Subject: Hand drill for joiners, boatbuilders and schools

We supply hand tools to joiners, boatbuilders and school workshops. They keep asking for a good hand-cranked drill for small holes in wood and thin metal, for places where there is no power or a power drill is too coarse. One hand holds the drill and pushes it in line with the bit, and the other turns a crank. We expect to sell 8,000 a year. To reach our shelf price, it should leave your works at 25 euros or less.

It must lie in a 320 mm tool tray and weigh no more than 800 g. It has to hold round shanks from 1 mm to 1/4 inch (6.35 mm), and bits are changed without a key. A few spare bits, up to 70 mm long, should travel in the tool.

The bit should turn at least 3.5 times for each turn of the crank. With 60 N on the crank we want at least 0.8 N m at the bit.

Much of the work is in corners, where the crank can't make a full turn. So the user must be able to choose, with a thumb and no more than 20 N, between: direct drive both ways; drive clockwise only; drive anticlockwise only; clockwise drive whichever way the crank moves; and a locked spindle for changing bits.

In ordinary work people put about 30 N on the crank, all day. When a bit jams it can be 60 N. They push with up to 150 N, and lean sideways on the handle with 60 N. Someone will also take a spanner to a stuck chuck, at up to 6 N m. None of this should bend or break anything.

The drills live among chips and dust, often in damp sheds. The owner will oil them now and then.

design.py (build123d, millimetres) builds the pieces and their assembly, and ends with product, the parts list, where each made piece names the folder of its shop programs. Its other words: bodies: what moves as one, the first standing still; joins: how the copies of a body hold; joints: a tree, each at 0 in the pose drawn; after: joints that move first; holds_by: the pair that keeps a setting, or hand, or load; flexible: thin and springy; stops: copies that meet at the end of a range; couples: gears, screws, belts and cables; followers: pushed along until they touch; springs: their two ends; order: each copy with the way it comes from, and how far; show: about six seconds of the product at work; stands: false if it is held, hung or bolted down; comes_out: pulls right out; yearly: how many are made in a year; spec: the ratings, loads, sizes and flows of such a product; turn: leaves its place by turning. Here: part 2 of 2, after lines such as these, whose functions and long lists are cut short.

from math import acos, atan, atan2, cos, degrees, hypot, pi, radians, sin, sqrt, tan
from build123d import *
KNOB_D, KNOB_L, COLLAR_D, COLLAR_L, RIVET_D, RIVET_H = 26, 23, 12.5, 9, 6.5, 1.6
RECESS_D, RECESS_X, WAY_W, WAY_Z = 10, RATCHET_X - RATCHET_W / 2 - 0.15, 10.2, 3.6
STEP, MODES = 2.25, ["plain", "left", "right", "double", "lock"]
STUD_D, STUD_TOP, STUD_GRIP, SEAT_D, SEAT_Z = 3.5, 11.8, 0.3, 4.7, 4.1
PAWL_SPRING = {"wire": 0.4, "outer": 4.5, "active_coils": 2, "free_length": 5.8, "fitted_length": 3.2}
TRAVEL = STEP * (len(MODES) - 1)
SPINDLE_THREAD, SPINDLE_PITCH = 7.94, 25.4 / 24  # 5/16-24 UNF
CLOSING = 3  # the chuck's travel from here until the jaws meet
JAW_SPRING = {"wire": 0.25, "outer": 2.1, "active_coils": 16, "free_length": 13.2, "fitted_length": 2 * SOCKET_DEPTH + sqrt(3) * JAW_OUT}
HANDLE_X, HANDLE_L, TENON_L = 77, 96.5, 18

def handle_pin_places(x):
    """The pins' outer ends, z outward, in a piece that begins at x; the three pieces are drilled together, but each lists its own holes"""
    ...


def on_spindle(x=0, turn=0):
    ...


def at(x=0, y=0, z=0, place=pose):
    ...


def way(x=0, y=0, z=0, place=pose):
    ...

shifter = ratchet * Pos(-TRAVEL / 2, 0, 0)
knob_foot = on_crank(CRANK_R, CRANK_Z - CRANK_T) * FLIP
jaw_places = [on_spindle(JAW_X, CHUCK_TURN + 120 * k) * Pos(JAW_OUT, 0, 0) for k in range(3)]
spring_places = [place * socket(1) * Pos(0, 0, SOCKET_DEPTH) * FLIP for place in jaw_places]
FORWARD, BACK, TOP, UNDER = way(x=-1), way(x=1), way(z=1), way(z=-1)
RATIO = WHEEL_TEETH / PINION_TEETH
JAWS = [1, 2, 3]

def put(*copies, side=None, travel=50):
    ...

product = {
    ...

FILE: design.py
    "couples": [{"follows": "front pinion", "drive": "crank", "ratio": RATIO, "between": ["Pinion-1", "Wheel-1"]},
                {"follows": "rear pinion", "drive": "crank", "ratio": -RATIO, "between": ["Pinion-2", "Wheel-1"]}],
    "followers": [{"joint": "detent", "between": ["Cover plate-1", "Casing-1"], "toward": 1}, {"joint": "pawl", "between": ["Pawl-1", "Pinion-1", "Pinion-2"], "toward": -1},
                  {"joint": "pusher", "between": ["Pusher-1", "Spindle-1"], "toward": 1}, *[{"joint": f"jaw {k}", "between": [f"Jaw-{k}", "Pusher-1"], "toward": 1} for k in JAWS],
                  {"joint": "handle", "between": ["Sleeve-1", "Handle nut-1"], "toward": 1}],

    "stops": [{"joint": "shifter", "at": end, "between": ["Pawl-1", "Casing-1"]} for end in (0, TRAVEL)] + [
        {"joint": "chuck", "at": 360 * CLOSING / SPINDLE_PITCH, "between": ["Pusher-1", "Spindle-1"]},  # the jaws meet each other, or the bit, and stop the pusher
        {"joint": "handle nut", "at": 0, "between": ["Handle nut-1", "Sleeve-1"]}, {"joint": "handle", "at": 0, "between": ["Sleeve-1", "Frame-1"]}],
    "springs": [{"copy": "Pawl spring-1", "from": ["pawl", at(z=SEAT_Z, place=shifter)], "to": ["cover plate", at(z=SEAT_Z + PAWL_SPRING["fitted_length"], place=shifter)]},
                *[{"copy": f"Jaw spring-{k}", "from": [f"jaw {k}", at(place=place)], "to": [f"jaw {k % 3 + 1}", at(z=JAW_SPRING["fitted_length"], place=place)]} for k, place in zip(JAWS, spring_places)]],
    "order": [
        put("Frame-1"), put("Axle-1", side=TOP),
        {"group": "pawl", "steps": [put("Pawl-1"), put("Pawl spring-1", side=UNDER), put("Cover plate-1", side=UNDER)]},
        {"group": "ratchet", "steps": [put("Casing-1"), {"put": ["@pawl"], "path": [way(z=STUD_TOP - WAY_Z), way(x=-50)]}, put("Carrier-1", side=FORWARD),
                                       put("End washer-1", side=FORWARD), put("End washer-2", side=BACK), put("Pinion-1", side=FORWARD), put("Pinion-2", side=BACK)]},
        put("@ratchet", side=TOP), put("Thrust plate-1", side=BACK), put("Spindle-1", side=FORWARD, travel=120),
        # The pin is pressed in through the frame's window, and then turned a quarter turn to its place; spindle and ratchet turn with it
        put("Cross pin-1", side=TOP) | {"turn": {"at": at(), "axis": FORWARD, "angle": 90}},
        {"group": "knob", "steps": [put("Knob-1"), put("Knob collar-1", side=TOP), put("Knob pin-1", side=UNDER), put("Crank-1", side=TOP)]},
        put("Shim-1", side=UNDER), put("Axle bush-1", side=UNDER), put("Wheel-1", side=UNDER), put("@knob", side=UNDER), put("Crank screw-1", side=UNDER), put("Axle washer-1", side=UNDER), put("Axle screw-1", side=UNDER),
        {"group": "jaws", "steps": [put("Jaw-1"), put("Jaw spring-1", side=way(z=1, place=spring_places[0])), put("Jaw spring-3", side=way(z=-1, place=spring_places[2])),
                                    put("Jaw-2", side=way(z=1, place=spring_places[0])), put("Jaw spring-2", side=way(z=1, place=spring_places[1])), put("Jaw-3", side=way(x=1, place=jaw_places[2]))]},
        {"group": "chuck", "steps": [put("Chuck shell-1"), put("@jaws", side=BACK), put("Pusher-1", side=BACK), put("Chuck base-1", side=BACK)]},
        put("@chuck", side=FORWARD),
        {"group": "handle", "steps": [put("Sleeve-1"), put("Handle nut-1", side=BACK), put("Ferrule-1", side=BACK), put("Handle-1", side=BACK),
                                      *[put(f"Handle pin-{k}", side=way(z=1, place=on_spindle() * place)) for k, place in enumerate(handle_pin_places(0), 1)]]},
        put("@handle", side=BACK),
    ],

    "show": [{"move": {"chuck": -1080}, "seconds": 0.7}, {"move": {"chuck": 720}, "seconds": 0.9}, {"move": {"crank": 405}, "seconds": 2, "steady": True},
             {"move": {"shifter": MODES.index("double") * STEP}, "seconds": 0.6},
             {"move": {"crank": 315, "ratchet": 2 * RATIO * 90}, "seconds": 1}, {"move": {"crank": 405}, "seconds": 1}, {"move": {"shifter": TRAVEL}, "seconds": 0.4}],
    "spec": {"size": [280, None, None], "grams": 600, "work": [{"drive": "crank", "by": "hand", "out": "front pinion", "travel": 360 * RATIO, "newtons": 800}],
             "loads": [{"joint": "crank", "newtons": 60}, {"on": "Knob-1", "newtons": 60, "way": UNDER, "at": at(z=COLLAR_L + KNOB_L / 2, place=knob_foot)},
                       {"on": "Handle-1", "newtons": 150, "way": FORWARD, "at": at(HANDLE_X + HANDLE_L)}, {"on": "Handle-1", "newtons": 60, "way": TOP, "at": at(HANDLE_X + HANDLE_L / 2)}]},
}
